# Desktop robot arm with suction cup

## Who needs it
Teaching labs and test benches move small, light, smooth parts between trays by hand. They want a small robot arm that picks parts up with a suction cup and can stand among other equipment. The parts may land at any heading.

## Volume and maker
- 50 a year, each built to a customer's order
- A small machine workshop with one fitter
- No moulds or dies made for this product

## What it must do
- Lift 100 g
- Pick with the cup pointing straight down, at bench height, anywhere from 200 to 300 mm from the base's axis
- Pick from an upright face up to 400 mm from that axis, 200 mm above the bench
- Swing through at least 270°
- Swing a quarter turn with its load in 2 s
- Come back to a taught place within 2 mm
- Cope with parts up to 10 mm taller than expected

## Size and mass
- Foot within a 150 mm circle
- Under 9 kg, so that one person can carry it
- Stands loose on a level bench without tipping, outstretched and loaded
- Bolts down with M6 screws for work

## Surroundings
- Indoors, 15 to 25 °C, eight hours a day
- No outside surface above 60 °C
- No loops of cable or hose along the arm to catch on trays
- On an emergency stop or a mains failure the arm must not fall freely

## Connections
- A separate control box, to be built to suit the arm, stands beside it
- Supply: 24 V DC, 120 W
- Vacuum: 0.6 bar below atmosphere, through a tube of 3 mm bore

**Design reasoning**

## Holding the cup down, and also outward

The cup must point down at the bench and outward at an upright face. That decides the axes.

| Layout | Cup down, 200 to 300 mm | Upright face | Verdict |
|---|---|---|---|
| Horizontal (SCARA) arm with a lift | yes | no, the cup stays plumb | out |
| Arm with parallelogram rods | yes | no, the rods keep the cup plumb | out |
| Base axis and three parallel pitch axes | yes | yes | chosen |

Parts may land at any heading, so the cup needs no axis of its own.

The upper arm is 157 mm and the forearm 165 mm. The cup sits 25 mm off the wrist's line and its face 129 mm beyond the wrist. With the elbow limited to ±120° and the shoulder to 0 to 150°, the plumb cup reaches the bench from 181 to 342 mm. Pointing outward it reaches 322 + 129 = 451 mm.

## What 100 g at arm's length asks

The drives weigh more than the load. Estimated link masses, outstretched with the cup outward, give the shoulder 9.81 × (0.70 × 0.12 + 0.71 × 0.29 + 0.22 × 0.35 + 0.10 × 0.45) = 4.0 N·m. Reaching 45°/s in 0.25 s adds about 0.4 N·m.

Driving elbow and wrist by belts from the turret would take two drives of about 0.47 kg off the arm and save 0.47 × 9.81 × (0.157 + 0.322) = 2.2 N·m. It would also put belts and tensioners through two joints that must pass cables. A motor at each joint carries its own weight and stays simple, so each joint gets one.

## A gear no wider than its motor

A 42 mm stepper of 0.45 N·m runs microstepped at 0.707 of that, or 0.32 N·m. At 70% efficiency, 4.4 N·m needs a ratio of at least 20. One belt stage, even at 95% efficiency, needs about 15:1. From a 16-tooth pulley that is 240 teeth, a wheel 153 mm across at 2 mm pitch. A cycloidal stage gives 29:1 in one plane: 0.32 × 29 × 0.7 = 6.5 N·m.

A larger pin circle would lower the tooth forces. At 50 mm, though, the housing would be over 52 mm wide and no longer follow the motor into its pocket. The pin circle is therefore 36 mm, and the reducer keeps the 42.3 mm square and is 27 mm long. Two discs on opposite throws balance each other. The output runs in two bearings 19 mm apart. All four drives are alike, so the fitter learns one build; only the current differs.

| Joint | Needed, N·m | Available at set current, N·m | Speed |
|---|---|---|---|
| Base | 0.6 to speed up | 4.6 | 60°/s |
| Shoulder | 4.4 | 6.5 | 45°/s |
| Elbow | 1.6, plus speeding up | 4.6 | 60°/s |
| Wrist | 0.25 | 3.2 | 90°/s |

The discs need room to run, and this costs precision. Sleeve play of 0.06 mm at 12 mm radius and lobe play of 2 × 0.03 mm at 11.6 mm add up to 0.58°, or 3 mm at 300 mm reach. Gravity takes it up at the loaded pitch joints. The base has to approach each place from one side.

## Keeping the turret from rocking

The arm's overhang would load the base drive's small bearings. Sixteen 6 mm balls on a 60 mm circle carry it instead, between hardened flat races. The hub centres the turret and turns it by a hexagon on which the turntable can slide. Disc springs press it down with 210 N. With about 24 N of weight, it tips only at 234 N × 30 mm = 7.0 N·m. The balls at the back go slack at half of that, 3.5 N·m, which the outstretched arm's 4.0 N·m exceeds. There the turret stays seated but is less stiff.

## Links that hide their lines

A 20 × 20 aluminium profile carries each link. Its 7,400 mm⁴ of aluminium is over 20 times as stiff as a solid nylon bar of the same square. A printed sleeve, 33.5 mm wide, leaves cable ways round it.

At the pitch joints the lines pass through a finger on the fixed shell into a curved slot in the turning cap. They lie coiled there under a snap-on cover, and the coil's radius takes up the turn. The finger is also the hard stop. In the column the lines roll as a loop in a ring-shaped gallery. Each drive needs four motor cores and three for its home switch. The vacuum tube is 3 × 2 mm and runs unbroken from the column to the cup's stem.

## Cup and foot

A bought sliding holder with a coil spring round its stem gives 13 mm of stroke. At 0.6 bar the bellows' 10.6 mm waist lifts 0.06 × 88 mm² = 5.3 N, against 1 N of load.

The foot is a steel disc, 130 × 50 mm, with a flange 10 mm high that widens it to 148 mm; it weighs about 4.7 kg. It holds the connection board in a milled room and has four M6 threads. The arm's moment and its sideways offset put the centre of gravity √(412² + 100²) kg·mm ÷ 7.9 kg = 54 mm from the axis, with the whole taken at 7.8 kg, a little under the estimated 8.1 kg, plus the load. The foot's edge bears at 72 mm, which leaves 18 mm. A tilt of 10°, usual when bench equipment is tested, shifts a centre of gravity about 80 mm up by 14 mm. The plain disc would be 0.3 kg lighter, but its edge would bear at 63 mm and the centre of gravity would lie at 424 ÷ 7.6 = 56 mm, which leaves only 7 mm.

## Fifty sets without a mould

| Pieces | Material | Process and what it asks |
|---|---|---|
| Column, turntable, tower, drums, caps, covers, bracket, plinth cover | PA12 | nylon powder printing: ducts and undercuts are free, fits need 0.2 mm play; drive holes reamed, hexagons milled |
| Link cores, tool stub | aluminium 6063-T6 | sawn profile |
| Plinth | steel S235 | turned, milled, powder coated |
| Pin and bearing housings | aluminium 6061-T6 | milled, running seats in one set-up |
| Hub, carrier ring | aluminium 7075-T6 | turned and milled |
| Eccentric | 42CrMo4 | turned, both throws in one clamping |
| Cycloid discs | wear steel 450 HB | milled from hardened plate |
| Output sleeves | phosphor bronze | turned |
| Races | 100Cr6 | turned, hardened, ground |
| Ball cage, disc spacers | acetal | cut from sheet |
| Preload plate | stainless 304 | laser cut |
| Cup spring | stainless 304 | coiled |
| Base board | FR4 | etched and soldered |

Motors, bearings, needle rollers, pins, balls, disc and wave springs, magnets, Hall switches, connectors, cup and holder are standard parts.

## Building it, and getting a drive out again

1. Stack the gears on the hub, close each drive on its motor and run it in.
2. Slide the base drive into the column. Lay the lower race, cage and balls on it, then set on the turret with the upper race.
3. Tighten the turret's spring screw through the roof, then fit the shoulder drive.
4. Bolt on the plinth, plug in the board and close its cover.
5. Add upper arm, forearm and tool. Thread the lines as each goes on, coil them and snap on the covers.

For service, a pitch drive comes out backward once its cap is off and two screws are undone. The base drive needs the shoulder drive, turret and plinth off.

## Against the brief

- **100 g load:** met by calculation; the shoulder has 6.5 N·m for 4.4.
- **200 to 300 mm, cup down:** met, 181 to 342 mm.
- **Upright face at 400 mm:** reach met, 451 mm; the grip there relies on the cup's friction and is to be tested.
- **270° swing:** met, 300°.
- **Quarter turn in 2 s:** met by calculation, 90 ÷ 60 + 0.25 = 1.75 s, or about 1.9 s where the one-sided approach makes it run 1° past and back.
- **2 mm repeatability:** to be tested; it relies on the one-sided approach.
- **10 mm height error:** met with 13 mm of stroke, if the cup is pressed no more than 3 mm onto a part of the expected height.
- **Foot:** met, 148 mm.
- **Mass:** met, 8.1 kg estimated.
- **Standing loose:** to be tested; 18 mm in hand by calculation.
- **M6 bolting:** met, four threads 12 mm deep.
- **Eight hours a day:** to be tested, for wear of the gears and bending of the lines.
- **60 °C:** to be tested. The estimated rise is up to 30 K; notches let air past the arm's motors.
- **No loops:** met; a short guarded bend shows at the cup, and a few millimetres of line at the arm motors' plugs.
- **No free fall:** missed if the control box's plug is pulled. On an emergency stop or a mains failure, to be tested: the box's relay shorts the windings, estimated to brake with 0.11 N·m against 0.08 at the shoulder's rotor.
- **24 V, 120 W:** to be tested with the control box, which is still to be built.
- **Vacuum connection:** met; the port takes a 3 mm bore tube.
- **50 a year with one fitter:** not shown; that is about one arm a week, and the hours each takes have to be worked out.

Two weak spots can't stay. There are no brakes, so the arm falls if the control box's plug is pulled; it must be parked first. Relays on the foot's board must short the shoulder's and elbow's windings when the plug's supply goes; their room there and their coils' feed have to be worked out.

A full-speed run into the shoulder's stop, estimated at 12 N·m, exceeds the turret's 7.0 N·m and may rock it for a moment. Either a buffer at the stop must bring the blow below 7.0 N·m, or stronger disc springs must press with over 12 N·m ÷ 30 mm − 24 N = 376 N, which the hub's bearing must then carry too; the choice is still open.

I accept one other: there are no encoders, so a stalled joint must be homed again.

The model that follows still lacks these relays and the cure for the blow at the stop, and no arm may be released without both.

design.py (build123d, millimetres) builds the pieces and their assembly, and ends with product, the parts list, where each made piece names the folder of its shop programs. Its other words: bodies: what moves as one, the first standing still; joins: how the copies of a body hold; joints: a tree, each at 0 in the pose drawn; stops: copies that meet at the end of a range; couples: gears, screws, belts and cables; springs: their two ends; cables: drawn only; order: each copy with the way it comes from, and how far; show: about six seconds of the product at work; yearly: how many are made in a year; spec: the ratings, loads, sizes and flows of such a product; drives: what moves each axis; tools: tool points with their payload. Part 1 of 3:

FILE: design.py
"""Four-axis desktop arm with a sprung suction cup: printed shells, profile links, four like cycloidal stepper drives."""
import math

from build123d import *


# ---- Axes and pose
SHOULDER_Z, UPPER_ARM, FOREARM = 169.3, 157, 165
UPPER_ANGLE, FORE_ANGLE, TOOL_ANGLE = 58, -53, -90  # each link, from forward level
BASE_SWING, SHOULDER_SWEEP, ELBOW_SWING, WRIST_SWING = 150, 150, 120, 100  # software limits
OVERTRAVEL = 3  # from a limit to its hard stop

# ---- Stepper, NEMA 17. In a drive, z runs from the motor's face toward the output, and x toward its connector.
MOTOR_SIDE, MOTOR_CORNER, MOTOR_LENGTH, MOTOR_HOLES = 42.3, 4, 40, 31
PILOT_D, PILOT_H, SHAFT_D, SHAFT_LENGTH, SHAFT_FLAT = 22, 2, 5, 24, 2
PLUG_WIDE, PLUG_PROUD, PLUG_LONG = 12, 4, 8
MOTOR_PLUG, MOTOR_PLUG_OUT, MOTOR_PLUG_FIT = (2.4, 9.6, 7), 2, 0.04  # it goes into the connector from the front
ROTOR_D, ROTOR_LENGTH, MOTOR_THREAD = 26, 24, 4.5
HOLDING_TORQUE, MOTOR_AMPS, EFFICIENCY = 0.45, 1.7, 0.7
SET_AMPS = [1.2, 1.7, 1.2, 0.85]  # crest of each driver's sine, from the base to the wrist

# ---- Cycloidal reducer; it keeps the motor's square, since it enters each shell by the motor's pocket
RING_PINS, PIN_CIRCLE, PIN_D, PIN_LENGTH, PIN_Z, THROW = 30, 36, 2, 11.8, 6.1, 0.4
RATIO = RING_PINS - 1
DISC_BEARING, TIP_BEARING, CARRIER_BEARING, HUB_BEARING = (10, 15, 4), (8, 12, 3.5), (20, 27, 4), (30, 37, 4)  # 6700, MR128, 6704, 6706: bore, outside, width
SEAT_FIT, PIN_FIT = 0.01, 0.02  # interference of a pressed ring, and of a pin; the disc bearings have both rings pressed, and so take C3 play
BOND_PLAY, SPIGOT_PLAY, REAM_STOCK, REAM_RUN_OUT = 0.02, 0.01, 0.2, 0.6
# The ring pins come in grades of 0.002, and the largest that run free are picked; with the sleeves', this play makes 0.6 degrees of backlash
LOBE_PLAY, SLEEVE_PLAY, DRIVE_PLAY, END_PLAY = 0.03, 0.02, 0.04, 0.1
DISC_Z, DISC_T, DISC_GAP, TIMING_HOLE_D = 9.2, DISC_BEARING[2], 0.6, 2
DISC_MIDDLE = DISC_Z + DISC_T + DISC_GAP / 2
SLEEVES, SLEEVE_CIRCLE, DRIVE_HOLE_D, SLEEVE_CHAMFER, OUTPUT_PIN_D, OUTPUT_PIN_LENGTH = 6, 24, 5.3, 0.15, 3, 16
OUTPUT_PIN_SCATTER = 0.5  # of its length, each way, to ISO 8734
SLEEVE_BORE, SLEEVE_D = OUTPUT_PIN_D + SLEEVE_PLAY, DRIVE_HOLE_D - 2 * THROW - DRIVE_PLAY
SPACER_D, SPACER_BORE, SPACER_T = 19.2, 14, 0.5
REAR_SEAT_Z, CARRIER_ROOM_D, DISC_ROOM_Z, LEDGE_Z, SPLIT_Z, UNIT_LENGTH = 1.3, 31, 8.8, 17.8, 20.8, 27
WAVE_SPRING, PILOT_ROOM_D, KEY_NOTCH, KEY_NOTCH_Z = (26.8, 24.2, 1), 22.2, 8, 18.5
RING_STEP = 0.3  # a shoulder bears on one ring of a bearing, and stands this far off the other
CARRIER_Z = REAR_SEAT_Z + WAVE_SPRING[2]
CARRIER_SHOULDER_Z = CARRIER_Z + CARRIER_BEARING[2]
CARRIER_FLANGE_Z, CARRIER_TOP, CARRIER_D, CARRIER_SHOULDER_D, CARRIER_BORE = CARRIER_SHOULDER_Z + RING_STEP, 9, 29, 22.4, 7
TIP_BEARINGS_Z, CAM_STEP_D, CAM_COLLAR_D, CAM_CHAMFER = (5.3, 21.7), 8.7, 11.8, 0.2
CAM_Z, CAM_TOP = TIP_BEARINGS_Z[0], TIP_BEARINGS_Z[1] + TIP_BEARING[2]
SET_SCREW_D, SET_SCREW_LENGTH, SET_SCREW_Z, SET_KEY_HOLE_D = 2.5, 3, 19.7, 2
SPIGOT_D, SPIGOT_H, LIP_D, TIE_HOLE_D, TIE_HEAD_D, TIE_SEAT_Z, MOUNT_BOSS_D = 39.2, 2.5, 35, 3.2, 6, 26.3, 5
HUB_Z, HUB_SHOULDER_D, HUB_SHOULDER_Z, HUB_ROOM_D, TIP_RELIEF_D, TIP_RELIEF_H = 18, 32.2, 21.5, 13, 10.5, 0.6
HUB_FACE_Z, SLEEVE_LENGTH = HUB_SHOULDER_Z + HUB_BEARING[2], HUB_Z - CARRIER_TOP - 2 * END_PLAY
HEX_AF, HEX_TOP, HEX_THREAD, HEX_CHAMFER, HUB_NOSE_D = 22, 43, 10, 1.2, 24.2
LEAD_IN = 0.3

# ---- What every shell has for its drive
PRINT_PLAY, PRINT_LEAD_IN = 0.2, 0.6
POCKET = MOTOR_SIDE + 2 * PRINT_PLAY
SHELL_FACE_Z, JOINT_GAP = 31, 4.5
M3_HOLE_D, M3_WASHER, MOUNT_PAD_D, TIE_ROOM_D, TIE_ROOM_H, BOSS_PLAY = 3.4, (7, 3.2, 0.5), 7.6, 6.4, 1.3, 0.6
HEX_MOUTH_Z, HEX_CORNER_R = HUB_FACE_Z + 0.5, 2
# A Hall switch lies flat in its shell's face; its legs run out sideways and bend down into a socket
HALL, HALL_LEG, HALL_PITCH, HALL_BEND, HALL_SOCKET, HALL_SOCKET_DROP = (3, 4.1, 1.5), 0.4, 1.27, 3, (3.2, 5.5, 7), 3
HALL_R, DRUM_HALL_ANGLE, MAGNET_D, MAGNET_H, MAGNET_SUNK = 20, 77, 4, 3, 0.8
FLAG_MAGNETS, FLAG_PITCH = 4, 16  # the shoulder's row of magnets
# A finger on each shell reaches through a curved slot into its cap: it carries the cables in, and is the hard stop
ARM_FINGER, SHOULDER_FINGER = (24, 0, 22), (22.1, 150, 38)  # outer radius, direction, half angle
FINGER_TOP, FINGER_PLAY = 40.5, 0.4
FINGER_FOOT, FINGER_FOOT_GAP = (24.8, SHOULDER_FINGER[1], 48), 0.7  # the shoulder's finger stands on a foot that ends just under the cap

# ---- Plinth, column and turret
PLINTH_D, PLINTH_H, PLINTH_CHAMFER, FLANGE_D, FLANGE_H = 130, 50, 2, 148, 10
BASE_BOLT_CIRCLE, BASE_BOLT_HOLE_D, BASE_BOLT_HEAD_D, BASE_BOLT_SEAT, BENCH_CIRCLE, BENCH_THREAD = 84, 5.5, 10, 7, 100, 12
DOWEL_D, DOWEL_LENGTH, DOWEL_SPAN, TURRET_DOWEL_SPAN, DOWEL_SLOT = 4, 12, 64, 80, 1
COLUMN_D, COLUMN_TOP, TURRET_GAP, RIM_CHAMFER = 100, 125.1, 1.2, 1
WINDOW_W, WINDOW_H, WINDOW_R = 30, 50, 5
NUT_POCKET_W, NUT_POCKET_H, NUT_POCKET_Z = 8.4, 10, 60
BASE_MOTOR_Z = 91
BALLS, BALL_D, BALL_CIRCLE = 16, 6, 60
RACE_D, RACE_BORE, RACE_T, CAGE_T = 68, 52, 2.4, 2  # flat races: the hub's bearings centre the turntable
CAGE_D, CAGE_BORE, CAGE_HOLE_D = RACE_D - 0.2, RACE_BORE - 1, BALL_D - 0.15  # the cage lies under the balls' equator
BALL_Z = COLUMN_TOP + TURRET_GAP / 2
RACE_SEAT = BALL_D / 2 + RACE_T  # from the balls' middle to a race's back
TURNTABLE_Z, SEAM_Z = COLUMN_TOP + TURRET_GAP, 138
TOWER_W, TOWER_TOP, TOWER_R, TOWER_EDGE_R, TOWER_FRONT_Y, SHOULDER_MOTOR_Y = 62.6, 205.6, 25, 10, -12, 16
TOWER_FLOOR = SHOULDER_Z - POCKET / 2
TOWER_WALL, TOWER_ROOM_Y, KEY_HOLE_D = 2.5, (-8, 24), 4
TOWER_SCREWS, TOWER_SCREW_SEAT, INSERT_WALL, INSERT_LENGTH = (56, 60), 131, 0.5, 6
BASE_HALL_R, BASE_HALL_ANGLE = 44, 151
# The column's lug reaches into a curved slot of the turntable, whose ends are the hard stops
BASE_LUG_R, BASE_LUG_HALF_ANGLE, BASE_LUG_PLAY = (17.5, 24.5), 20, 0.8
# Ten disc springs, 6 high when free, hold the turntable on its balls; the shoulder screw sets their height
PRELOAD_PLATE, PRELOAD_SUNK, DISC_SPRINGS, SHOULDER_SCREW = (30, 4.2, 2), 0.5, (8, 4.2, 4.5), (4, 10, 7)
# The board lies in a room under the plinth, on the cover that shuts it and clamps the controller's cable
PLINTH_ROOM, PLINTH_ROOM_R, PLINTH_RECESS, PLINTH_RECESS_R = (44, 60, 27), 8, (64, 66, 4.5), 10
PLINTH_COVER_T, COVER_SCREWS, COVER_SCREW_SEAT, COVER_THREAD = 4, (54, 46), 2.5, 6
CORD_GROOVE, CORD_Y, CORD_SADDLE_Z, PLINTH_HOLE_D, PLINTH_HOLE_Y, PLINTH_HOLE_DEPTH = (12, 11), 13, 2, 20, 26, 30
BOARD, BOARD_AT, BOARD_SCREWS, BOARD_HOLE_D, BOARD_BOSS_D, BOARD_INSERT_LENGTH = (29, 42, 1.6), (5, -1, 7.5), [(-11, 17), (11, -17)], 3.2, 8, 4
SOCKETS_AT = {"controller": (7.7, 0), "shoulder": (-4, 9.5), "elbow": (-4.6, -9.5), "wrist": (-10.8, -9.5), "base home": (9, 17), "base motor": (-10.8, 6)}
SOCKET_H, INLET, INLET_POLES, INLET_PITCH = 6, (8.3, 24, 9.6), 22, 2  # JST PH and PUD
PORT_D, PORT_BORE, PORT_Z, PORT_RECESS_D, PORT_LENGTHS = 5, 1.5, 96, 8, (6, 3, 7)  # inner barb, collar, outer barb

# ---- Drums, caps and links. Each has its joint's axis along z and its socket along x.
SOCKET, MOUTH_CHAMFER = 36, 2
DRUM_D, DRUM_LENGTH, DRUM_EDGE_R, DRUM_BLEND, DRUM_SCOOP_R, DRUM_MOUTH, DRUM_SCREW_X = 65, 57, 5, 20, 20, 66, 47
CAP_D, CAP_EDGE_R, CAP_BLEND, CAP_MOUTH, CAP_SCREW_X, CAP_HOLE_D, CAP_HOLE_FLAT = 60, 10, 20, 58, 43, 8, 3.6
SHOULDER_CAP_D, SHOULDER_INNER_R, SHOULDER_BLEND, SHOULDER_MOUTH, SHOULDER_SCREW_X, SHOULDER_HOLE_D = 50, 5, 10, 50, 30, 6
DRUM_FLOOR_X, CAP_FLOOR_X, SHOULDER_FLOOR_X = 38, 31, 23  # where the profiles end
DRUM_ROOM_R, DRUM_ROOM_Z, DRUM_BAY, DRUM_NOTCH = 30.5, (-22, 6), (36, 30.6, 32), (8, 10)
CAP_WALL, CAP_POST_D, CAP_POST_FILLET, CAP_BOSS_TOP, CAP_WASHER, CAP_WASHER_Z = 3, 23, 2, 44, (12, 3.2, 1), 47
COVER_BEAD, COVER_BEAD_TIP, COVER_BEAD_Z = 0.8, 0.3, 70.2  # the barb by which a cap's cover snaps in, and its ledge
SCREW_RECESS_D, SCREW_RECESS_H, SCREW_HOLE_D = 8, 4.5, 4.5
DRUM_BACK_Z, CAP_Z = SHELL_FACE_Z - DRUM_LENGTH, SHELL_FACE_Z + JOINT_GAP
DRUM_LINK_Z, CAP_LINK_Z = SHELL_FACE_Z - SOCKET / 2, CAP_Z + SOCKET / 2
PROFILE, PROFILE_R, PROFILE_BORE = 20, 1, 4.2  # 20 x 20 T-slot profile, slot 6
PROFILE_SLOT = [(3.1, 0), (3.1, 1.8), (5.5, 1.8), (5.5, 3.4), (2.8, 6.1), (0.4, 6.1), (0, 6.4)]  # half width, depth
SLOT_NUT, SLOT_NUT_LENGTH = [(2.9, 0.6), (2.9, 1.8), (4.75, 1.8), (4.75, 3.4), (3.2, 5), (0, 5)], 10
COVER, COVER_WALL, COVER_NOTCH, COVER_R, COVER_RIB, COVER_BORE = 33.5, 1.3, 2.5, 2, 11.4, PROFILE + PRINT_PLAY
COVER_SLOT = [(3.05, 0), (3.05, 2.6), (1.45, 5.2), (0, 5.2)]
CORE_LENGTH, COVER_LENGTH = FOREARM - CAP_FLOOR_X - DRUM_FLOOR_X, FOREARM - CAP_MOUTH - DRUM_MOUTH
STUB_END = 108

# ---- Tool. Heights are taken from the top of the bracket's shelf.
SHELF_DROP, HOLDER_OFFSET = 77, 25  # from the wrist axis
BRACKET_H, BRACKET_DEPTH, BRACKET_T, BRACKET_W, BRACKET_CHAMFER, BRACKET_TIP_R = 31, 24, 6, 20, 2, 2.5
BRACKET_SCREWS_Z, BRACKET_RECESS_H, BRACKET_NOTCH_D, BRACKET_KEY = (-12.6, -22.8), 2.6, 4, (1.5, 5.8)
GUIDE_D, GUIDE_AF, GUIDE_HEX_H, GUIDE_TOP, SPRING_SEAT_D, SPRING_SEAT_H = 10, 12, 3, 4.4, 8, 2.2  # M10 x 1
NUT_AF, NUT_H, NUT_TURN, STEM_TURN = 14, 4, 8, 39
STEM_D, STEM_BORE, STEM_TOP, STROKE, ADAPTER_Z, PORT_THREAD = 6, 2.5, 6.3, 13, -27.7, 4  # M5 at both ends
ADAPTER_AF, ADAPTER_H, CUP_NECK_D, CUP_Z, CUP_STUD_D = 12, 7.8, 15, -36.3, 7.4
BARB_AF, BARB_HEX_H, HOSE_D, HOSE_RISE, HOSE_BEND_R, HOSE_BEND, HOSE_RUN, HOSE_TURN = 7, 3.4, 6, 4, 9, 68, 0.8, 45
BARB_NECK_H, BARB_LENGTH = 1, 4
CUP_OUTSIDE = [(7.5, 0), (7.5, -5.9), (6.5, -7.6), (10.5, -11.8), (10.5, -12.2), (6.7, -13.5), (10.5, -15.7), (10.5, -16)]
CUP_INSIDE = [(9.6, -16), (5.3, -13.5), (9.2, -11.8), (5.2, -7.6), (3.7, -7.6), (3.7, 0)]
CUP_FACE_Z = CUP_Z + CUP_OUTSIDE[-1][1]
SPRING_D, SPRING_WIRE, SPRING_COILS, SPRING_FREE = 9.6, 0.6, 4, 22
SPRING_TOP = -BRACKET_T - GUIDE_HEX_H

# ---- Cables and the vacuum tube
LINE_D, TUBE_BORE, LINE_PITCH, DUCT_D, BEND_R, WOUND_BEND_R = 3, 2, 3.1, 3.6, 9, 10.2
LEAD_D, RIBBON_T, RIBBON_BEND_R, RIBBON_Y, RIBBON_Z = 2.5, 1, 3.1, 29.5, 18.5  # the Hall switches' leads, and the base motor's two flat pairs
RIBBON_RISE, RIBBON_SLANT_Z, RIBBON_OFFSET = (-1.9, 22), (30, 42), (0.7, 0.4)  # they come up between the other lines
LANES = [(13.3, 7.4), (13.3, 10.5), (8, 13.3)]  # in one corner of a link, from its middle
# From the plinth they rise in a channel of the column's rear pillar, and slant outward above its nut
PILLAR_R, PILLAR_PITCH, PILLAR_SLANT_Z, PILLAR_HALF_ANGLE = 33, 5.5, (73, 88), 13
# Round the base axis the four lines lie side by side in a gallery, double back, and roll at half the turret's speed
GALLERY_R, GALLERY_Z, GALLERY_WALL_HALF_ANGLE, GALLERY_MOUTH_HALF_ANGLE, GALLERY_MOUTH_Z = (35.5, 48), 102, 6, 20, 98.5
GALLERY_RUNS_Z, LOOP_ANGLE, LOOP_R, RISER_Y, RISER_PITCH = (103.6, 123), -122, 9.6, -7.2, 3.2
CHANNEL_Z, CHANNEL_R, RAMP_Y, RAMP_ANGLE = 141.6, 46.8, 39.7, 50  # under the tower, and up to its finger
# Round the other axes they are coiled inside the caps; a coil's radius takes up the turn
FINGER_LINE_R, SHOULDER_LINE_R, SHOULDER_SPREAD, FINGER_SLOPE, COIL_Z = 20.6, 19.5, 11, 0.27, 39
SHOULDER_COIL_R, ELBOW_COIL_R, WRIST_COIL_R, WRIST_COIL_TOP = 15.3, 22, 17, 53.5
RING_R, RING_Z = 28.85, -17  # half a turn round a motor, inside its drum

ON_FLOOR = (Align.CENTER, Align.CENTER, Align.MIN)
HANGING = (Align.CENTER, Align.CENTER, Align.MAX)


def polar(r, angle):
    return r * math.cos(math.radians(angle)), r * math.sin(math.radians(angle))


# ---- Ways of the cables


def way(corners, radius=BEND_R):
    """Straights and bends through the corners; a fourth number gives a corner its own radius."""
    points = [Vector(*c[:3]) for c in corners]
    edges, start = [], points[0]
    for before, at, after, corner in zip(points, points[1:], points[2:], corners[1:]):
        r, a, b = corner[3] if len(corner) > 3 else radius, (at - before).normalized(), (after - at).normalized()
        half = math.radians(a.get_angle(b)) / 2
        enter, leave = at - a * r * math.tan(half), at + b * r * math.tan(half)
        if (enter - start).dot(a) < -1e-6:
            raise ValueError(f"no room for the bend at {corner}")
        if (enter - start).length > 1e-6:
            edges.append(Edge.make_line(start, enter))
        edges.append(Edge.make_three_point_arc(enter, at + (b - a).normalized() * r * (1 / math.cos(half) - 1), leave))
        start = leave
    return [*edges, Edge.make_line(start, points[-1])]


def finger_way(y, z):
    """From the height z beside a drum's reducer, up through the finger."""
    knee = COIL_Z - 2
    return [(FINGER_LINE_R + FINGER_SLOPE * (knee - z), y, z), (FINGER_LINE_R, y, knee), (FINGER_LINE_R, y, COIL_Z)]


GALLERY_LANES = [sum(GALLERY_R) / 2 + (n - 1.5) * LINE_PITCH for n in range(4)]  # tube, elbow, wrist, shoulder
RISERS = [(math.sqrt(r**2 - (RISER_Y - n * RISER_PITCH) ** 2), RISER_Y - n * RISER_PITCH) for n, r in enumerate(GALLERY_LANES)]
RISER_Z = CHANNEL_Z - BEND_R
SHOULDER_LINE_ANGLES = [SHOULDER_FINGER[1] + (n - 1) * SHOULDER_SPREAD for n in range(3)]


def riser_way(x, y):
    """From the gallery, through the turntable."""
    behind = Vector(y, -x).normalized() * (BEND_R + 1)
    return [(x + behind.X, y + behind.Y, GALLERY_RUNS_Z[1]), (x, y, GALLERY_RUNS_Z[1]), (x, y, CHANNEL_Z), (x - BEND_R - 1, y, CHANNEL_Z)]


def ramp_way(angle):
    """From under the shoulder's reducer, up through the tower's finger."""
    up, x = polar(SHOULDER_LINE_R, angle)
    z = SHOULDER_Z + up
    return [(x, RAMP_Y - 5, CHANNEL_Z), (x, RAMP_Y, CHANNEL_Z), (x, RAMP_Y + (z - CHANNEL_Z) / math.tan(math.radians(RAMP_ANGLE)), z), (x, SHOULDER_MOTOR_Y + COIL_Z, z)]


PORT_X = sum(PORT_LENGTHS) - COLUMN_D / 2
PORT_WAY = [(PORT_X - PORT_LENGTHS[0], 0, PORT_Z), (PORT_X + BEND_R, 0, PORT_Z), (PORT_X + BEND_R, 14, PORT_Z), (*polar(GALLERY_LANES[0] + 0.5, 133), GALLERY_RUNS_Z[0]), (*polar(GALLERY_LANES[0], 124), GALLERY_RUNS_Z[0])]

HOSE_WAY = [(0, 0, 0), (0, 0, HOSE_RISE + HOSE_BEND_R * math.tan(math.radians(HOSE_BEND / 2)), HOSE_BEND_R)]
HOSE_HEADING = Vector(math.sin(math.radians(HOSE_BEND)), 0, math.cos(math.radians(HOSE_BEND)))
HOSE_WAY.append(tuple(Vector(HOSE_WAY[1][:3]) + HOSE_HEADING * (HOSE_RUN + HOSE_BEND_R * math.tan(math.radians(HOSE_BEND / 2)))))
SHELF_IN_CAP = Plane((SHELF_DROP, 0, CAP_LINK_Z), x_dir=(0, 1, 0), z_dir=(-1, 0, 0)).location
HOSE_ON_SHELF = Pos(HOLDER_OFFSET, 0, STEM_TOP + BARB_HEX_H) * Rot(0, 0, 180 - HOSE_TURN)
HOSE_END = SHELF_IN_CAP * HOSE_ON_SHELF * Plane(HOSE_WAY[-1], z_dir=HOSE_HEADING).location
HOSE_LANE_Y, HOSE_LANE_Z = LANES[0][0], CAP_LINK_Z - 8.2
WRIST_TUBE_WAY = [(18, HOSE_LANE_Y, WRIST_COIL_TOP), (24, HOSE_LANE_Y, WRIST_COIL_TOP), (36, HOSE_LANE_Y, HOSE_LANE_Z), tuple((HOSE_END * Pos(0, 0, 8)).position), tuple(HOSE_END.position)]


# ---- Features that several pieces share


def round_bar(d, z0, z1, at=(0, 0)):
    return Solid.make_cylinder(d / 2, z1 - z0, Plane((*at, z0)))


def turned(outline):
    """A solid of revolution about z from (radius, z) corners."""
    with BuildPart() as part:
        with BuildSketch(Plane.XZ) as section:
            Polygon(*outline, align=None)
        revolve(section.sketch, Axis.Z)
    return part.part


def bore_lead_in(d, z, size, up=True):
    """The cone that chamfers a bore's mouth at z; up: the mouth faces +z."""
    inward = -size if up else size
    return turned([(0, z), (d / 2 + size, z), (d / 2, z + inward), (0, z + inward)])


def square_lead_in(side, size):
    """The pyramid that chamfers a square pocket whose mouth lies at z = 0 and faces +z."""
    with BuildPart() as part:
        with BuildSketch() as mouth:
            Rectangle(side + 2 * size, side + 2 * size)
        extrude(mouth.sketch, -size, taper=45)
    return part.part


def hexagon(af, z0, z1, broken=0.0):
    """A hexagon with flats toward x, and its corners broken at both ends."""
    with BuildPart() as part:
        with BuildSketch(Plane.XY.offset(z0)) as section:
            RegularPolygon(af / 2, 6, major_radius=False, rotation=30)
        extrude(section.sketch, z1 - z0)
        if broken:
            add(turned([(0, z0), (af * 0.48, z0), (af * 0.6, z0 + broken), (af * 0.6, z1 - broken), (af * 0.48, z1), (0, z1)]), mode=Mode.INTERSECT)
    return part.part


def motor_square(side=MOTOR_SIDE):
    with BuildSketch() as square:
        Rectangle(side, side)
        chamfer(square.vertices(), MOTOR_CORNER)
    return square.sketch


def sector(outline, middle, half_angle):
    """Part of a solid of revolution about z from (radius, z) corners."""
    with BuildPart() as part:
        with BuildSketch(Plane.XZ.rotated((0, 0, middle - half_angle))) as section:
            Polygon(*outline, align=None)
        revolve(section.sketch, Axis.Z, 2 * half_angle)
    return part.part


def lug(r0, r1, middle, half_angle, z0, z1):
    return sector([(r0, z0), (r1, z0), (r1, z1), (r0, z1)], middle, half_angle)


def duct(corners, d=DUCT_D):
    path = Wire(way(corners))
    with BuildPart() as part:
        with BuildSketch(Plane(path @ 0, z_dir=path % 0)) as section:
            Circle(d / 2)
        sweep(section.sketch, path)
    return part.part


def lanes(x0, x1, z, side, up):
    """The ducts along one corner of a socket whose middle lies at z; side and up are the corner's signs."""
    with BuildPart() as part:
        with BuildSketch(Plane.YZ.offset(x0)) as section:
            with Locations((side * LANES[0][0], z + up * (LANES[0][1] + LANES[1][1]) / 2)):
                SlotCenterToCenter(LINE_PITCH, DUCT_D, rotation=90)
            with Locations((side * LANES[2][0], z + up * LANES[2][1])):
                Circle(DUCT_D / 2)
        extrude(section.sketch, x1 - x0)
    return part.part


def keyhole(d, mouth, blend):
    """Outline of a drum or cap with its socket."""
    with BuildSketch() as outline:
        Circle(d / 2)
        Rectangle(mouth, SOCKET, align=(Align.MIN, Align.CENTER))
        fillet([v for v in outline.vertices() if 0 < v.X < mouth - 1 and abs(v.Y) > 1], blend)
    return outline.sketch


def rim(part, z, mouth):
    """The edges round a keyhole's face at z, without the one at its mouth."""
    return [e for e in part.faces().filter_by(Plane.XY).filter_by_position(Axis.Z, z - 0.01, z + 0.01).edges() if e.center().X < mouth - 0.01]


def round_link(x, z, sides):
    """Frames on a link's middle line whose z points at the given sides: 0 toward +z, 90 toward -y."""
    return [Pos(x, 0, z) * Rot(side, 0, 0) for side in sides]


def socket_cuts(floor, mouth, z, screw_x, sides):
    """The pocket for a profile, its lead-in and its recessed screw holes."""
    side, seat = PROFILE + 2 * PRINT_PLAY, SOCKET / 2 - SCREW_RECESS_H
    cuts = [Solid.make_box(mouth - floor, side, side, Plane((floor, -side / 2, z - side / 2))), Pos(mouth, 0, z) * Rot(0, 90, 0) * square_lead_in(side, LEAD_IN)]
    hole = turned([(0, 0), (SCREW_HOLE_D / 2, 0), (SCREW_HOLE_D / 2, seat), (SCREW_RECESS_D / 2, seat), (SCREW_RECESS_D / 2, SOCKET), (0, SOCKET)])
    return cuts + [place * hole for place in round_link(screw_x, z, sides)]


CORNER = MOTOR_HOLES / 2
MOUNT_CORNERS, TIE_CORNERS = [(CORNER, CORNER), (-CORNER, -CORNER)], [(-CORNER, CORNER), (CORNER, -CORNER)]
DRUM_SIDES, CAP_SIDES, SHOULDER_SIDES = (0, 90, 270), (0, 90, 180, 270), (0, 90, 270)


def mount_pads():
    return [round_bar(MOUNT_PAD_D, UNIT_LENGTH + 1, SHELL_FACE_Z, corner) for corner in MOUNT_CORNERS]


def mount_cuts(bore):
    """The holes in a shell's end wall: one for the output, two reamed ones for the drive's bosses, two for the heads of its tie screws."""
    return [
        round_bar(bore + 2 * BOSS_PLAY, UNIT_LENGTH - 1, CAP_Z),
        *[round_bar(MOUNT_BOSS_D, UNIT_LENGTH - 1, SHELL_FACE_Z, corner) for corner in MOUNT_CORNERS],
        *[round_bar(MOUNT_PAD_D, SHELL_FACE_Z, CAP_Z, corner) for corner in MOUNT_CORNERS],
        *[round_bar(TIE_ROOM_D, UNIT_LENGTH - 1, UNIT_LENGTH + TIE_ROOM_H, corner) for corner in TIE_CORNERS],
    ]


def hall_pocket(depth):
    """The seat of a Hall switch whose face lies at z = 0, and the groove for its legs, socket and lead."""
    with BuildPart() as part:
        with Locations((0, 0, JOINT_GAP)):
            Box(HALL[0] + 2 * PRINT_PLAY, HALL[1] + 2 * PRINT_PLAY, JOINT_GAP + HALL[2], align=HANGING)
        with Locations((HALL_BEND, 0, JOINT_GAP)):
            Box(HALL_SOCKET[0] + 2 * PRINT_PLAY, HALL_SOCKET[1] + 2 * PRINT_PLAY, JOINT_GAP + depth, align=HANGING)
    return part.part


BASE_HALL = Rot(0, 0, BASE_HALL_ANGLE) * Pos(BASE_HALL_R, 0, COLUMN_TOP) * Rot(0, 0, 180)
SHOULDER_HALL = Pos(HALL_R, 0, SHELL_FACE_Z)
DRUM_HALL = Pos(HALL_R / math.tan(math.radians(DRUM_HALL_ANGLE)), HALL_R, SHELL_FACE_Z) * Rot(0, 0, 90)
# Base, elbow and wrist find their switches at the low end of their travel, so the search always runs one way. The shoulder's
# is on from level to 55 degrees and off above, so it tells the way; it is homed first, and holds the arm upright for the others.
BASE_MAGNET = polar(BASE_HALL_R, BASE_HALL_ANGLE + BASE_SWING)
SHOULDER_MAGNETS = [polar(HALL_R, n * FLAG_PITCH - 90) for n in range(FLAG_MAGNETS)]
ELBOW_MAGNET, WRIST_MAGNET = [polar(HALL_R, DRUM_HALL_ANGLE - 180 + swing) for swing in (ELBOW_SWING, WRIST_SWING)]


def magnet_pocket(at, z0, z1):
    return round_bar(MAGNET_D + 2 * PRINT_PLAY, z0, z1, at)


def dowel_holes(span, z):
    """A round hole and a slot, so that the print's shrinkage doesn't bind the dowels."""
    d = DOWEL_D + 2 * PRINT_PLAY
    with BuildPart() as part:
        with BuildSketch(Plane.XY.offset(z)) as section:
            with Locations((span / 2, 0)):
                Circle(d / 2)
            with Locations((-span / 2, 0)):
                SlotCenterToCenter(DOWEL_SLOT, d)
        extrude(section.sketch, DOWEL_LENGTH / 2 + 0.3)
    return part.part


def hex_socket(mouth, floor):
    """The socket for a hub's hexagon. It is milled after printing, size for size, so that the joint has no play there."""
    with BuildPart() as part:
        with BuildSketch(Plane.XY.offset(mouth)) as section:
            RegularPolygon(HEX_AF / 2, 6, major_radius=False, rotation=30)
            fillet(section.vertices(), HEX_CORNER_R)
        extrude(section.sketch, floor - mouth)
        add(bore_lead_in(HEX_AF, mouth, PRINT_LEAD_IN, up=False))
    return part.part


def finger(r, middle, half_angle):
    return lug(HUB_SHOULDER_D / 2 + BOSS_PLAY, r, middle, half_angle, SHELL_FACE_Z - 2, FINGER_TOP)


# ---- Base


def make_plinth():
    """Loose on the bench its flange holds the outstretched arm up to a slope of 16 degrees, or 12 with the payload; bolt it down for work."""
    r, edge, c = PLINTH_D / 2, FLANGE_D / 2, PLINTH_CHAMFER
    with BuildPart() as plinth:
        add(turned([(0, 0), (edge - c, 0), (edge, c), (edge, FLANGE_H - c), (edge - c, FLANGE_H), (r, FLANGE_H), (r, PLINTH_H - c), (r - c, PLINTH_H), (0, PLINTH_H)]))
        with Locations(Rot(180, 0, 0)):
            with PolarLocations(BASE_BOLT_CIRCLE / 2, 4):
                CounterBoreHole(BASE_BOLT_HOLE_D / 2, BASE_BOLT_HEAD_D / 2, BASE_BOLT_SEAT)
            with PolarLocations(BENCH_CIRCLE / 2, 4, 45):  # M6 for bench bolts
                Hole(6 / 2, BENCH_THREAD)
                Hole(5 / 2, BENCH_THREAD + 3)
        with Locations((0, 0, PLINTH_H)):
            with GridLocations(DOWEL_SPAN, 0, 2, 1):
                Hole(DOWEL_D / 2, DOWEL_LENGTH / 2)
                Hole((DOWEL_D - REAM_STOCK) / 2, DOWEL_LENGTH / 2 + 1)
        # room for the board, recess and threads for its cover, groove for the controller's cable, hole for the arm's
        for (width, length, depth), radius in ((PLINTH_ROOM, PLINTH_ROOM_R), (PLINTH_RECESS, PLINTH_RECESS_R)):
            with BuildSketch():
                RectangleRounded(width, length, radius)
            extrude(amount=depth, mode=Mode.SUBTRACT)
        with Locations(Pos(0, 0, PLINTH_RECESS[2]) * Rot(180, 0, 0)):
            with GridLocations(*COVER_SCREWS, 2, 2):
                Hole(3 / 2, COVER_THREAD)
                Hole(2.5 / 2, COVER_THREAD + 2)
        with Locations((0, CORD_Y, 0)):
            Box(PLINTH_D, *CORD_GROOVE, align=(Align.MAX, Align.CENTER, Align.MIN), mode=Mode.SUBTRACT)
        with Locations((0, PLINTH_HOLE_Y, PLINTH_H)):
            CounterSinkHole(PLINTH_HOLE_D / 2, PLINTH_HOLE_D / 2 + PRINT_LEAD_IN, PLINTH_HOLE_DEPTH, 90)
    return plinth.part


BOARD_PLACE = Pos(BOARD_AT) * Rot(0, 0, 180)


def make_plinth_cover():
    """Its saddle squeezes the controller's 10 mm cable against the roof of the plinth's groove."""
    width, length, top = PLINTH_RECESS
    with BuildPart() as cover:
        with BuildSketch(Plane.XY.offset(top)):
            RectangleRounded(width - 2 * PRINT_PLAY, length - 2 * PRINT_PLAY, PLINTH_RECESS_R - PRINT_PLAY)
        extrude(amount=-PLINTH_COVER_T)
        chamfer(cover.faces().sort_by(Axis.Z)[-1].edges(), LEAD_IN)
        with Locations(*[BOARD_PLACE * Pos(at) for at in BOARD_SCREWS]):
            Cylinder(BOARD_BOSS_D / 2, BOARD_AT[2] - top, align=HANGING)
            Hole(3 / 2 + INSERT_WALL, BOARD_INSERT_LENGTH + 1.2)
        with Locations((-width / 2, CORD_Y, CORD_SADDLE_Z)):
            Box((width - PLINTH_ROOM[0]) / 2 + CORD_GROOVE[0] / 2, CORD_GROOVE[0], top, align=(Align.MIN, Align.CENTER, Align.MIN), mode=Mode.SUBTRACT)
        with Locations(Pos(0, 0, top - PLINTH_COVER_T) * Rot(180, 0, 0)):
            with GridLocations(*COVER_SCREWS, 2, 2):
                CounterBoreHole(M3_HOLE_D / 2, TIE_ROOM_D / 2, COVER_SCREW_SEAT - top + PLINTH_COVER_T)
    return cover.part


BASE_DRIVE = Pos(0, 0, BASE_MOTOR_Z) * Rot(0, 0, 90)


def make_column():
    with BuildPart() as column:
        add(round_bar(COLUMN_D, PLINTH_H, COLUMN_TOP))
        chamfer(column.edges().sort_by(Axis.Z)[-1], RIM_CHAMFER)
        for angle in (45, 135):
            with BuildSketch(Plane.YZ.rotated((0, 0, angle))):
                with Locations((0, PLINTH_H)):
                    RectangleRounded(WINDOW_W, 2 * WINDOW_H, WINDOW_R)
            extrude(amount=COLUMN_D, both=True, mode=Mode.SUBTRACT)
        # pocket of the base drive, and room for its connector and cable
        with BuildSketch(Plane.XY.offset(PLINTH_H)):
            add(motor_square(POCKET))
        extrude(amount=BASE_MOTOR_Z + UNIT_LENGTH - PLINTH_H, mode=Mode.SUBTRACT)
        add(Pos(0, 0, PLINTH_H) * Rot(180, 0, 0) * square_lead_in(POCKET, PRINT_LEAD_IN), mode=Mode.SUBTRACT)
        with Locations((0, POCKET / 2, PLINTH_H)):
            Box(2 * PLUG_WIDE, 2 * (PLUG_PROUD + 2), BASE_MOTOR_Z - PLINTH_H, align=ON_FLOOR, mode=Mode.SUBTRACT)
        # seat of the lower race, drive holes and stop lug
        add(round_bar(RACE_D + 2 * PRINT_PLAY, BALL_Z - RACE_SEAT, COLUMN_TOP), mode=Mode.SUBTRACT)
        add(bore_lead_in(RACE_D + 2 * PRINT_PLAY, COLUMN_TOP, LEAD_IN), mode=Mode.SUBTRACT)
        add([BASE_DRIVE * pad for pad in mount_pads()])
        add([BASE_DRIVE * cut for cut in mount_cuts(HUB_NOSE_D)], mode=Mode.SUBTRACT)
        add(lug(*BASE_LUG_R, 90, BASE_LUG_HALF_ANGLE, BALL_Z - RACE_SEAT - 1, BALL_Z + RACE_SEAT - BASE_LUG_PLAY))
        # nut pockets, bolt holes and dowel holes
        with BuildSketch(Plane.XY.offset(NUT_POCKET_Z)):
            with PolarLocations(BASE_BOLT_CIRCLE / 2, 4):
                RegularPolygon(NUT_POCKET_W / 2, 6, major_radius=False)
                Rectangle(COLUMN_D / 4, NUT_POCKET_W, align=(Align.MIN, Align.CENTER))
        extrude(amount=NUT_POCKET_H, mode=Mode.SUBTRACT)
        with Locations((0, 0, PLINTH_H)):
            with PolarLocations(BASE_BOLT_CIRCLE / 2, 4):
                Cylinder(BASE_BOLT_HOLE_D / 2, NUT_POCKET_Z - PLINTH_H, align=ON_FLOOR, mode=Mode.SUBTRACT)
        add(dowel_holes(DOWEL_SPAN, PLINTH_H), mode=Mode.SUBTRACT)
        # cable gallery, its mouth, and the channel that leads up to it
        (inner, outer), lane, (low, high) = GALLERY_R, GALLERY_LANES[1] - DUCT_D / 2, PILLAR_SLANT_Z
        add(lug(inner, outer, BASE_HALL_ANGLE + 180, 180 - GALLERY_WALL_HALF_ANGLE, GALLERY_Z, COLUMN_TOP), mode=Mode.SUBTRACT)
        add(lug(lane - PRINT_PLAY, outer + PRINT_PLAY, 90, GALLERY_MOUTH_HALF_ANGLE, GALLERY_MOUTH_Z, GALLERY_Z), mode=Mode.SUBTRACT)
        back = POCKET / 2 + PLUG_PROUD
        add(sector([(back, PLINTH_H), (inner, PLINTH_H), (inner, low - 1), (outer, high - 2), (outer, GALLERY_Z), (lane, GALLERY_Z), (lane, high + 2), (back, low)], 90, PILLAR_HALF_ANGLE), mode=Mode.SUBTRACT)
        # the wall across the gallery carries the Hall switch, and lets its lead out on the floor
        add(BASE_HALL * hall_pocket(COLUMN_TOP - GALLERY_Z), mode=Mode.SUBTRACT)
        lead = BASE_HALL_R - HALL_BEND
        add(lug(lead - LINE_D / 2, lead + LINE_D / 2, BASE_HALL_ANGLE - GALLERY_WALL_HALF_ANGLE, GALLERY_WALL_HALF_ANGLE, GALLERY_Z, GALLERY_Z + BEND_R), mode=Mode.SUBTRACT)
        # vacuum port
        with Locations(Pos(-COLUMN_D / 2, 0, PORT_Z) * Rot(0, -90, 0)):
            CounterBoreHole(PORT_D / 2 + PRINT_PLAY, PORT_RECESS_D / 2, PORT_LENGTHS[2], sum(PORT_LENGTHS[1:]))
        add(duct(PORT_WAY), mode=Mode.SUBTRACT)
    return column.part


def make_race():
    with BuildPart() as race:
        add(round_bar(RACE_D, 0, RACE_T))
        Hole(RACE_BORE / 2)
        chamfer(race.edges().filter_by(GeomType.CIRCLE), LEAD_IN)
    return race.part


def make_ball_cage():
    with BuildPart() as cage:
        with BuildSketch():
            Circle(CAGE_D / 2)
            Circle(CAGE_BORE / 2, mode=Mode.SUBTRACT)
            with PolarLocations(BALL_CIRCLE / 2, BALLS, 180 / BALLS):
                Circle(CAGE_HOLE_D / 2, mode=Mode.SUBTRACT)
        extrude(amount=CAGE_T)
    return cage.part


def make_base_board():
    with BuildPart() as board:
        Box(*BOARD, align=ON_FLOOR)
        with Locations(*BOARD_SCREWS):
            Hole(BOARD_HOLE_D / 2)
    return board.part


def make_turntable():
    """It is free to slide on the hub's hexagon, so that the disc springs alone set the preload of the balls."""
    with BuildPart() as table:
        add(round_bar(COLUMN_D, TURNTABLE_Z, SEAM_Z))
        chamfer(table.edges().sort_by(Axis.Z)[0], RIM_CHAMFER)
        chamfer(table.edges().sort_by(Axis.Z)[-1], LEAD_IN)
        with BuildSketch(Plane.XY.offset(TURNTABLE_Z)):
            Circle(RACE_D / 2 + PRINT_PLAY)
            Circle(RACE_BORE / 2 - 1, mode=Mode.SUBTRACT)
        extrude(amount=BALL_Z + RACE_SEAT - TURNTABLE_Z, mode=Mode.SUBTRACT)
        # the slot for the column's lug
        add(lug(BASE_LUG_R[0] - BASE_LUG_PLAY, RACE_BORE / 2, 90, BASE_LUG_HALF_ANGLE + BASE_SWING + OVERTRAVEL, TURNTABLE_Z, BALL_Z + RACE_SEAT), mode=Mode.SUBTRACT)
        add(hex_socket(TURNTABLE_Z, SEAM_Z), mode=Mode.SUBTRACT)
        with Locations((0, 0, SEAM_Z)):
            Hole(PRELOAD_PLATE[0] / 2 + PRINT_PLAY, PRELOAD_SUNK)
            with GridLocations(TURRET_DOWEL_SPAN, 0, 2, 1):
                Hole(DOWEL_D / 2, DOWEL_LENGTH / 2)
        with Locations(Pos(0, 0, TURNTABLE_Z) * Rot(180, 0, 0)):
            with GridLocations(*TOWER_SCREWS, 2, 2):
                CounterBoreHole(SCREW_HOLE_D / 2, SCREW_RECESS_D / 2, TOWER_SCREW_SEAT - TURNTABLE_Z)
        # magnet and cable ducts
        add(magnet_pocket(BASE_MAGNET, TURNTABLE_Z, TURNTABLE_Z + MAGNET_H), mode=Mode.SUBTRACT)
        for riser in RISERS:
            add(duct(riser_way(*riser)), mode=Mode.SUBTRACT)
    return table.part


def make_preload_plate():
    with BuildPart() as plate:
        Cylinder(PRELOAD_PLATE[0] / 2, PRELOAD_PLATE[2], align=ON_FLOOR)
        Hole(PRELOAD_PLATE[1] / 2)
    return plate.part


SHOULDER_DRIVE = Plane((0, SHOULDER_MOTOR_Y, SHOULDER_Z), x_dir=(0, 0, 1), z_dir=(0, 1, 0)).location


def make_tower():
    foot = SEAM_Z - 2 * TOWER_EDGE_R
    with BuildPart() as tower:
        with BuildSketch(Plane.XZ) as outline:
            with Locations((0, foot)):
                Rectangle(TOWER_W, TOWER_TOP - foot, align=(Align.CENTER, Align.MIN))
                Rectangle(PLINTH_D, TOWER_FLOOR - foot, align=(Align.CENTER, Align.MIN))
            fillet([v for v in outline.vertices() if abs(v.X) < TOWER_W / 2 + 1], TOWER_R)
        extrude(amount=COLUMN_D, both=True)
        Cylinder(COLUMN_D / 2, 2 * TOWER_TOP, rotation=(0, 0, -90), align=ON_FLOOR, mode=Mode.INTERSECT)
        fillet([e for e in tower.edges() if e.bounding_box().min.Z > SEAM_Z and math.hypot((e @ 0.5).X, (e @ 0.5).Y) > COLUMN_D / 2 - 0.01], TOWER_EDGE_R)
        split(bisect_by=Plane.XY.offset(SEAM_Z))
        chamfer(tower.faces().sort_by(Axis.Z)[0].edges(), LEAD_IN)
        # the front is scooped away down to the motor's floor
        with BuildSketch(Plane.YZ) as scoop:
            with Locations((TOWER_FRONT_Y, TOWER_FLOOR + 0.1)):
                Rectangle(COLUMN_D, COLUMN_D, align=(Align.MAX, Align.MIN))
            fillet(scoop.vertices().group_by(Axis.X)[-1].sort_by(Axis.Y)[0], TOWER_R)
        extrude(amount=COLUMN_D, both=True, mode=Mode.SUBTRACT)
        # pocket of the shoulder drive, and the notch of its connector
        with BuildSketch(Plane(SHOULDER_DRIVE * Pos(0, 0, UNIT_LENGTH))):
            Rectangle(POCKET, POCKET)
            with Locations((POCKET / 2, 0)):
                Rectangle(2 * PLUG_PROUD + PRINT_PLAY, PLUG_WIDE + 2 * PRINT_PLAY)
        extrude(amount=-COLUMN_D, mode=Mode.SUBTRACT)
        # room round the motor for air and its cable
        with BuildSketch(Plane.XZ.offset(-TOWER_ROOM_Y[1])) as room:
            with Locations((0, SEAM_Z)):
                Rectangle(TOWER_W - 2 * TOWER_WALL, TOWER_TOP - TOWER_WALL - SEAM_Z, align=(Align.CENTER, Align.MIN))
            fillet(room.vertices().group_by(Axis.Y)[-1], TOWER_R - TOWER_WALL)
        extrude(amount=TOWER_ROOM_Y[1] - TOWER_ROOM_Y[0], mode=Mode.SUBTRACT)
        # a key reaches the turntable's screw through the roof while the drive is out
        add(round_bar(KEY_HOLE_D, SHOULDER_Z, TOWER_TOP), mode=Mode.SUBTRACT)
        # behind the cap: spot face, drive holes, Hall switch and finger
        add(SHOULDER_DRIVE * round_bar(SHOULDER_CAP_D - 1, SHELL_FACE_Z, CAP_Z), mode=Mode.SUBTRACT)
        finger_foot = lug(HUB_SHOULDER_D / 2 + BOSS_PLAY, *FINGER_FOOT, UNIT_LENGTH, CAP_Z - FINGER_FOOT_GAP)
        add([SHOULDER_DRIVE * boss for boss in (*mount_pads(), finger_foot, finger(*SHOULDER_FINGER))])
        for cut in (*mount_cuts(HUB_SHOULDER_D), SHOULDER_HALL * hall_pocket(HALL_SOCKET_DROP + HALL_SOCKET[2])):
            add(SHOULDER_DRIVE * cut, mode=Mode.SUBTRACT)
        # cable channels in the underside, and the ducts through the finger
        ramps = [ramp_way(angle) for angle in SHOULDER_LINE_ANGLES]
        with BuildSketch(Plane.XY.offset(SEAM_Z)):
            with Locations((TOWER_WALL - TOWER_W / 2, (RISERS[0][1] + RISERS[-1][1]) / 2)):
                Rectangle(COLUMN_D, 4 * RISER_PITCH + 2, align=(Align.MIN, Align.CENTER))
            Circle(CHANNEL_R, mode=Mode.INTERSECT)
            with Locations((ramps[1][0][0], 0)):
                Rectangle(3 * DUCT_D + 1, RAMP_Y, align=(Align.CENTER, Align.MIN))
        extrude(amount=CHANNEL_Z + 2 - SEAM_Z, mode=Mode.SUBTRACT)
        for corners in ramps:
            add(duct([*corners[:-1], tuple(Vector(corners[-1]) + Vector(0, 3, 0))]), mode=Mode.SUBTRACT)
        with Locations((0, 0, SEAM_Z)):
            with GridLocations(*TOWER_SCREWS, 2, 2):
                Cylinder(4 / 2 + INSERT_WALL, INSERT_LENGTH + 1.5, align=ON_FLOOR, mode=Mode.SUBTRACT)
        add(dowel_holes(TURRET_DOWEL_SPAN, SEAM_Z), mode=Mode.SUBTRACT)
    return tower.part

# ---- Links


def make_drum():
    with BuildPart() as drum:
        with BuildSketch(Plane.XY.offset(DRUM_BACK_Z)):
            add(keyhole(DRUM_D, DRUM_MOUTH, DRUM_BLEND))
        extrude(amount=DRUM_LENGTH)
        fillet(rim(drum, SHELL_FACE_Z, DRUM_MOUTH) + rim(drum, DRUM_BACK_Z, DRUM_MOUTH), DRUM_EDGE_R)
        with BuildSketch(Plane.XZ) as scoop:
            with Locations((DRUM_D / 2 + 0.2, SHELL_FACE_Z - SOCKET)):
                Rectangle(DRUM_MOUTH, SOCKET, align=(Align.MIN, Align.MAX))
            fillet(scoop.vertices().group_by(Axis.X)[0].sort_by(Axis.Y)[-1], DRUM_SCOOP_R)
        revolve(axis=Axis.Z, mode=Mode.SUBTRACT)
        chamfer(drum.faces().sort_by(Axis.X)[-1].edges(), MOUTH_CHAMFER)
        with BuildSketch(Plane.XY.offset(DRUM_BACK_Z)):
            add(motor_square(POCKET))
        extrude(amount=UNIT_LENGTH - DRUM_BACK_Z, mode=Mode.SUBTRACT)
        with BuildSketch(Plane.XY.offset(DRUM_BACK_Z)):
            add(motor_square(POCKET + 2 * LEAD_IN))
        extrude(amount=2 * LEAD_IN, taper=45, mode=Mode.SUBTRACT)
        for cut in socket_cuts(DRUM_FLOOR_X, DRUM_MOUTH, DRUM_LINK_Z, DRUM_SCREW_X, DRUM_SIDES):
            add(cut, mode=Mode.SUBTRACT)
        # room round the motor, with a notch for air and cables on either side
        add(turned([(0, DRUM_ROOM_Z[0]), (DRUM_ROOM_R, DRUM_ROOM_Z[0]), (DRUM_ROOM_R, DRUM_ROOM_Z[1] - 4), (POCKET / 2 - 1, DRUM_ROOM_Z[1] + 4), (0, DRUM_ROOM_Z[1] + 4)]), mode=Mode.SUBTRACT)
        with Locations((0, 0, DRUM_BACK_Z)):
            Box(POCKET + DRUM_NOTCH[0], DRUM_NOTCH[1], DRUM_ROOM_Z[0] - DRUM_BACK_Z, align=ON_FLOOR, mode=Mode.SUBTRACT)
        # cable bay between the drive and the profile; the elbow takes the lower ducts, the wrist the upper
        with Locations((0, 0, UNIT_LENGTH)):
            Box(*DRUM_BAY, align=(Align.MIN, Align.CENTER, Align.MAX), mode=Mode.SUBTRACT)
        for corner in (-1, 1):
            add(lanes(DRUM_BAY[0] - 3, DRUM_MOUTH, DRUM_LINK_Z, corner, corner), mode=Mode.SUBTRACT)
        # finger, drive holes and Hall switch
        add(finger(*ARM_FINGER))
        path = Wire(way([*finger_way(0, UNIT_LENGTH - 2)[:-1], (FINGER_LINE_R, 0, FINGER_TOP)]))
        with BuildSketch(Plane(path @ 0, x_dir=(0, 1, 0), z_dir=path % 0)):
            SlotCenterToCenter(LINE_PITCH, DUCT_D)
        sweep(path=path, mode=Mode.SUBTRACT)
        for cut in (*mount_cuts(HUB_SHOULDER_D), DRUM_HALL * hall_pocket(SHELL_FACE_Z)):
            add(cut, mode=Mode.SUBTRACT)
    return drum.part


def round_half_angle(d, blend):
    """Half the angle of a cap's round, up to the blends into its socket."""
    return 180 - math.degrees(math.asin((SOCKET / 2 + blend) / (d / 2 + blend)))


def barb(r, ledge, tip):
    """(radius, z) corners of a cover's barb or its groove: a square ledge above, and a ramp of 45 degrees below."""
    return [(r, ledge), (r - COVER_BEAD, ledge), (r - COVER_BEAD, ledge - tip), (r, ledge - tip - COVER_BEAD)]


def cap_body(d, mouth, blend, inner_r, finger_sizes, middle, swing, magnets):
    """A cap, which turns by +-swing about the angle middle in its shell. Without its cover it is an open bobbin for the cables."""
    finger_r, direction, half_angle = finger_sizes
    r, post, top, face = HUB_SHOULDER_D / 2, CAP_POST_D / 2, CAP_Z + SOCKET, d / 2 - CAP_EDGE_R
    with BuildPart() as cap:
        with BuildSketch(Plane.XY.offset(CAP_Z)):
            add(keyhole(d, mouth, blend))
        extrude(amount=SOCKET)
        fillet(rim(cap, top, mouth), CAP_EDGE_R)
        fillet(rim(cap, CAP_Z, mouth), inner_r)
        chamfer(cap.faces().sort_by(Axis.X)[-1].edges(), MOUTH_CHAMFER)
        # room for the cable coil round the post
        with BuildSketch(Plane.XZ) as room:
            with Locations((post, FINGER_TOP)):
                Rectangle(d / 2 - post - CAP_WALL, top - CAP_WALL - FINGER_TOP, align=Align.MIN)
            fillet(room.vertices().group_by(Axis.X)[-1].sort_by(Axis.Y)[-1], CAP_EDGE_R - CAP_WALL)
            fillet(room.vertices().group_by(Axis.X)[-1].sort_by(Axis.Y)[0], inner_r - CAP_WALL)
            fillet(room.vertices().group_by(Axis.X)[0].sort_by(Axis.Y)[-1], CAP_POST_FILLET)
        revolve(axis=Axis.Z, mode=Mode.SUBTRACT)
        # the cover's place, between the lines where the rounds begin, with the groove for its barb
        seat, groove = CAP_Z + inner_r, barb(face, COVER_BEAD_Z, COVER_BEAD_TIP + PRINT_PLAY)
        add(sector([(d / 2 - CAP_WALL - 2, seat), (d, seat), (d, top + 1), (face, top + 1), *groove, (face, top - CAP_EDGE_R)], 180, round_half_angle(d, blend)), mode=Mode.SUBTRACT)
        # boss, whose socket's floor is clamped on the hub's end by a wide washer that slides in from the side
        add(turned([(0, HEX_MOUTH_Z), (r - LEAD_IN, HEX_MOUTH_Z), (r, HEX_MOUTH_Z + LEAD_IN), (r, CAP_BOSS_TOP), (0, CAP_BOSS_TOP + r)]))
        add([hex_socket(HEX_MOUTH_Z, HEX_TOP), round_bar(M3_HOLE_D, HEX_TOP, top)], mode=Mode.SUBTRACT)
        with BuildSketch(Plane.XY.offset(CAP_WASHER_Z)):
            SlotCenterPoint((-post, 0), (0, 0), CAP_WASHER[0] + 2 * PRINT_PLAY)
        extrude(amount=CAP_WASHER[2] + 2 * PRINT_PLAY, mode=Mode.SUBTRACT)
        # the finger's slot, and the magnets between its ends
        add(lug(r + 0.1, finger_r + FINGER_PLAY, direction - middle, half_angle + swing + OVERTRAVEL, CAP_Z - 1, FINGER_TOP + CAP_WALL), mode=Mode.SUBTRACT)
        add([magnet_pocket(at, CAP_Z, CAP_Z + MAGNET_SUNK + MAGNET_H) for at in magnets], mode=Mode.SUBTRACT)
    return cap.part


def cap_cover(d, blend, inner_r):
    """The open ring that shuts a cap once its cables are coiled. It springs over the cap's flat face, and is prised off at its ends."""
    r, seat, bend = d / 2, CAP_Z + inner_r, CAP_Z + SOCKET - CAP_EDGE_R
    edge, half_angle = r - CAP_EDGE_R + PRINT_PLAY, round_half_angle(d, blend) - math.degrees(PRINT_PLAY / r)
    with BuildPart() as cover:
        with BuildSketch(Plane.XZ.rotated((0, 0, 180 - half_angle))):
            with Locations((r - CAP_EDGE_R, bend)):
                Circle(CAP_EDGE_R)
                Circle(CAP_EDGE_R - CAP_WALL, mode=Mode.SUBTRACT)
            with Locations((edge, bend)):
                Rectangle(CAP_EDGE_R, CAP_EDGE_R, align=Align.MIN, mode=Mode.INTERSECT)
            Polygon((r - CAP_WALL + PRINT_LEAD_IN, seat), (r, seat), (r, bend), (r - CAP_WALL, bend), (r - CAP_WALL, seat + PRINT_LEAD_IN), align=None)
            Polygon(*barb(edge, COVER_BEAD_Z - PRINT_PLAY, COVER_BEAD_TIP), align=None)
        revolve(axis=Axis.Z, revolution_arc=2 * half_angle)
    return cover.part


def make_shoulder_cover():
    return cap_cover(SHOULDER_CAP_D, SHOULDER_BLEND, SHOULDER_INNER_R)


def make_cap_cover():
    return cap_cover(CAP_D, CAP_BLEND, CAP_EDGE_R)


SHOULDER_MIDDLE = 90 - SHOULDER_SWEEP / 2


def make_shoulder_cap():
    with BuildPart() as cap:
        add(cap_body(SHOULDER_CAP_D, SHOULDER_MOUTH, SHOULDER_BLEND, SHOULDER_INNER_R, SHOULDER_FINGER, SHOULDER_MIDDLE, SHOULDER_SWEEP / 2, SHOULDER_MAGNETS))
        add(round_bar(SHOULDER_HOLE_D, CAP_WASHER_Z, CAP_Z + SOCKET), mode=Mode.SUBTRACT)
        for cut in socket_cuts(SHOULDER_FLOOR_X, SHOULDER_MOUTH, CAP_LINK_Z, SHOULDER_SCREW_X, SHOULDER_SIDES):
            add(cut, mode=Mode.SUBTRACT)
        add(lanes(CAP_POST_D / 2, SHOULDER_MOUTH, CAP_LINK_Z, -1, 1), mode=Mode.SUBTRACT)
    return cap.part


def arm_cap(swing, magnet):
    """What the elbow's and the wrist's cap have in common."""
    with BuildPart() as cap:
        add(cap_body(CAP_D, CAP_MOUTH, CAP_BLEND, CAP_EDGE_R, ARM_FINGER, 180, swing, [magnet]))
        with BuildSketch(Plane.XY.offset(CAP_WASHER_Z)):
            Circle(CAP_HOLE_D / 2)
            split(bisect_by=Plane.YZ.offset(CAP_HOLE_FLAT), keep=Keep.BOTTOM)
        extrude(amount=SOCKET, mode=Mode.SUBTRACT)
        for cut in socket_cuts(CAP_FLOOR_X, CAP_MOUTH, CAP_LINK_Z, CAP_SCREW_X, CAP_SIDES):
            add(cut, mode=Mode.SUBTRACT)
    return cap.part


def make_elbow_cap():
    with BuildPart() as cap:
        add(arm_cap(ELBOW_SWING, ELBOW_MAGNET))
        add(lanes(CAP_POST_D / 2, CAP_MOUTH, CAP_LINK_Z, -1, 1), mode=Mode.SUBTRACT)
    return cap.part


def make_wrist_cap():
    with BuildPart() as cap:
        add(arm_cap(WRIST_SWING, WRIST_MAGNET))
        add(duct(WRIST_TUBE_WAY, DUCT_D + 0.6), mode=Mode.SUBTRACT)  # wide, since the tube slides in it
        # the tube rides up this slot when the stem gives way
        with BuildSketch(Plane.XZ.offset(-HOSE_LANE_Y)):
            with Locations((HOSE_END.position.X - STROKE / 2 - 2, HOSE_LANE_Z)):
                SlotCenterToCenter(STROKE, HOSE_D + 2 * PRINT_PLAY)
        extrude(amount=-SOCKET, mode=Mode.SUBTRACT)
    return cap.part


def slot_outline(half, face):
    """A slot or its nut in the face at y = face, from the half of its outline."""
    right = [(x, face - depth) for x, depth in half]
    return [*[(-x, y) for x, y in right if x], *reversed(right)]


def profile_section():
    with BuildSketch() as section:
        RectangleRounded(PROFILE, PROFILE, PROFILE_R)
        Circle(PROFILE_BORE / 2, mode=Mode.SUBTRACT)
        with PolarLocations(0, 4):
            Polygon(*slot_outline(PROFILE_SLOT, PROFILE / 2), align=None, mode=Mode.SUBTRACT)
    return section.sketch


def cover_section():
    face, step = COVER / 2, COVER / 2 - COVER_NOTCH
    inside, rib, corner = face - COVER_WALL, COVER_RIB / 2, step - COVER_WALL
    with BuildSketch() as section:
        Rectangle(COVER, 2 * step)
        Rectangle(2 * step, COVER)
        fillet([v for v in section.vertices() if max(abs(v.X), abs(v.Y)) > face - 0.01], COVER_R)
        Rectangle(COVER_BORE, COVER_BORE, mode=Mode.SUBTRACT)
        with PolarLocations(0, 4):
            Polygon(*slot_outline(COVER_SLOT, face), align=None, mode=Mode.SUBTRACT)
            Polygon((rib, rib), (inside, rib), (inside, corner), (corner, corner), (corner, inside), (rib, inside), align=None, mode=Mode.SUBTRACT)  # cable ways
    return section.sketch


def make_link_core():
    with BuildPart() as core:
        extrude(profile_section(), CORE_LENGTH)
    return core.part


def make_link_cover():
    """A printed sleeve on the core, which carries the cables from socket to socket."""
    with BuildPart() as cover:
        extrude(cover_section(), COVER_LENGTH)
    return cover.part
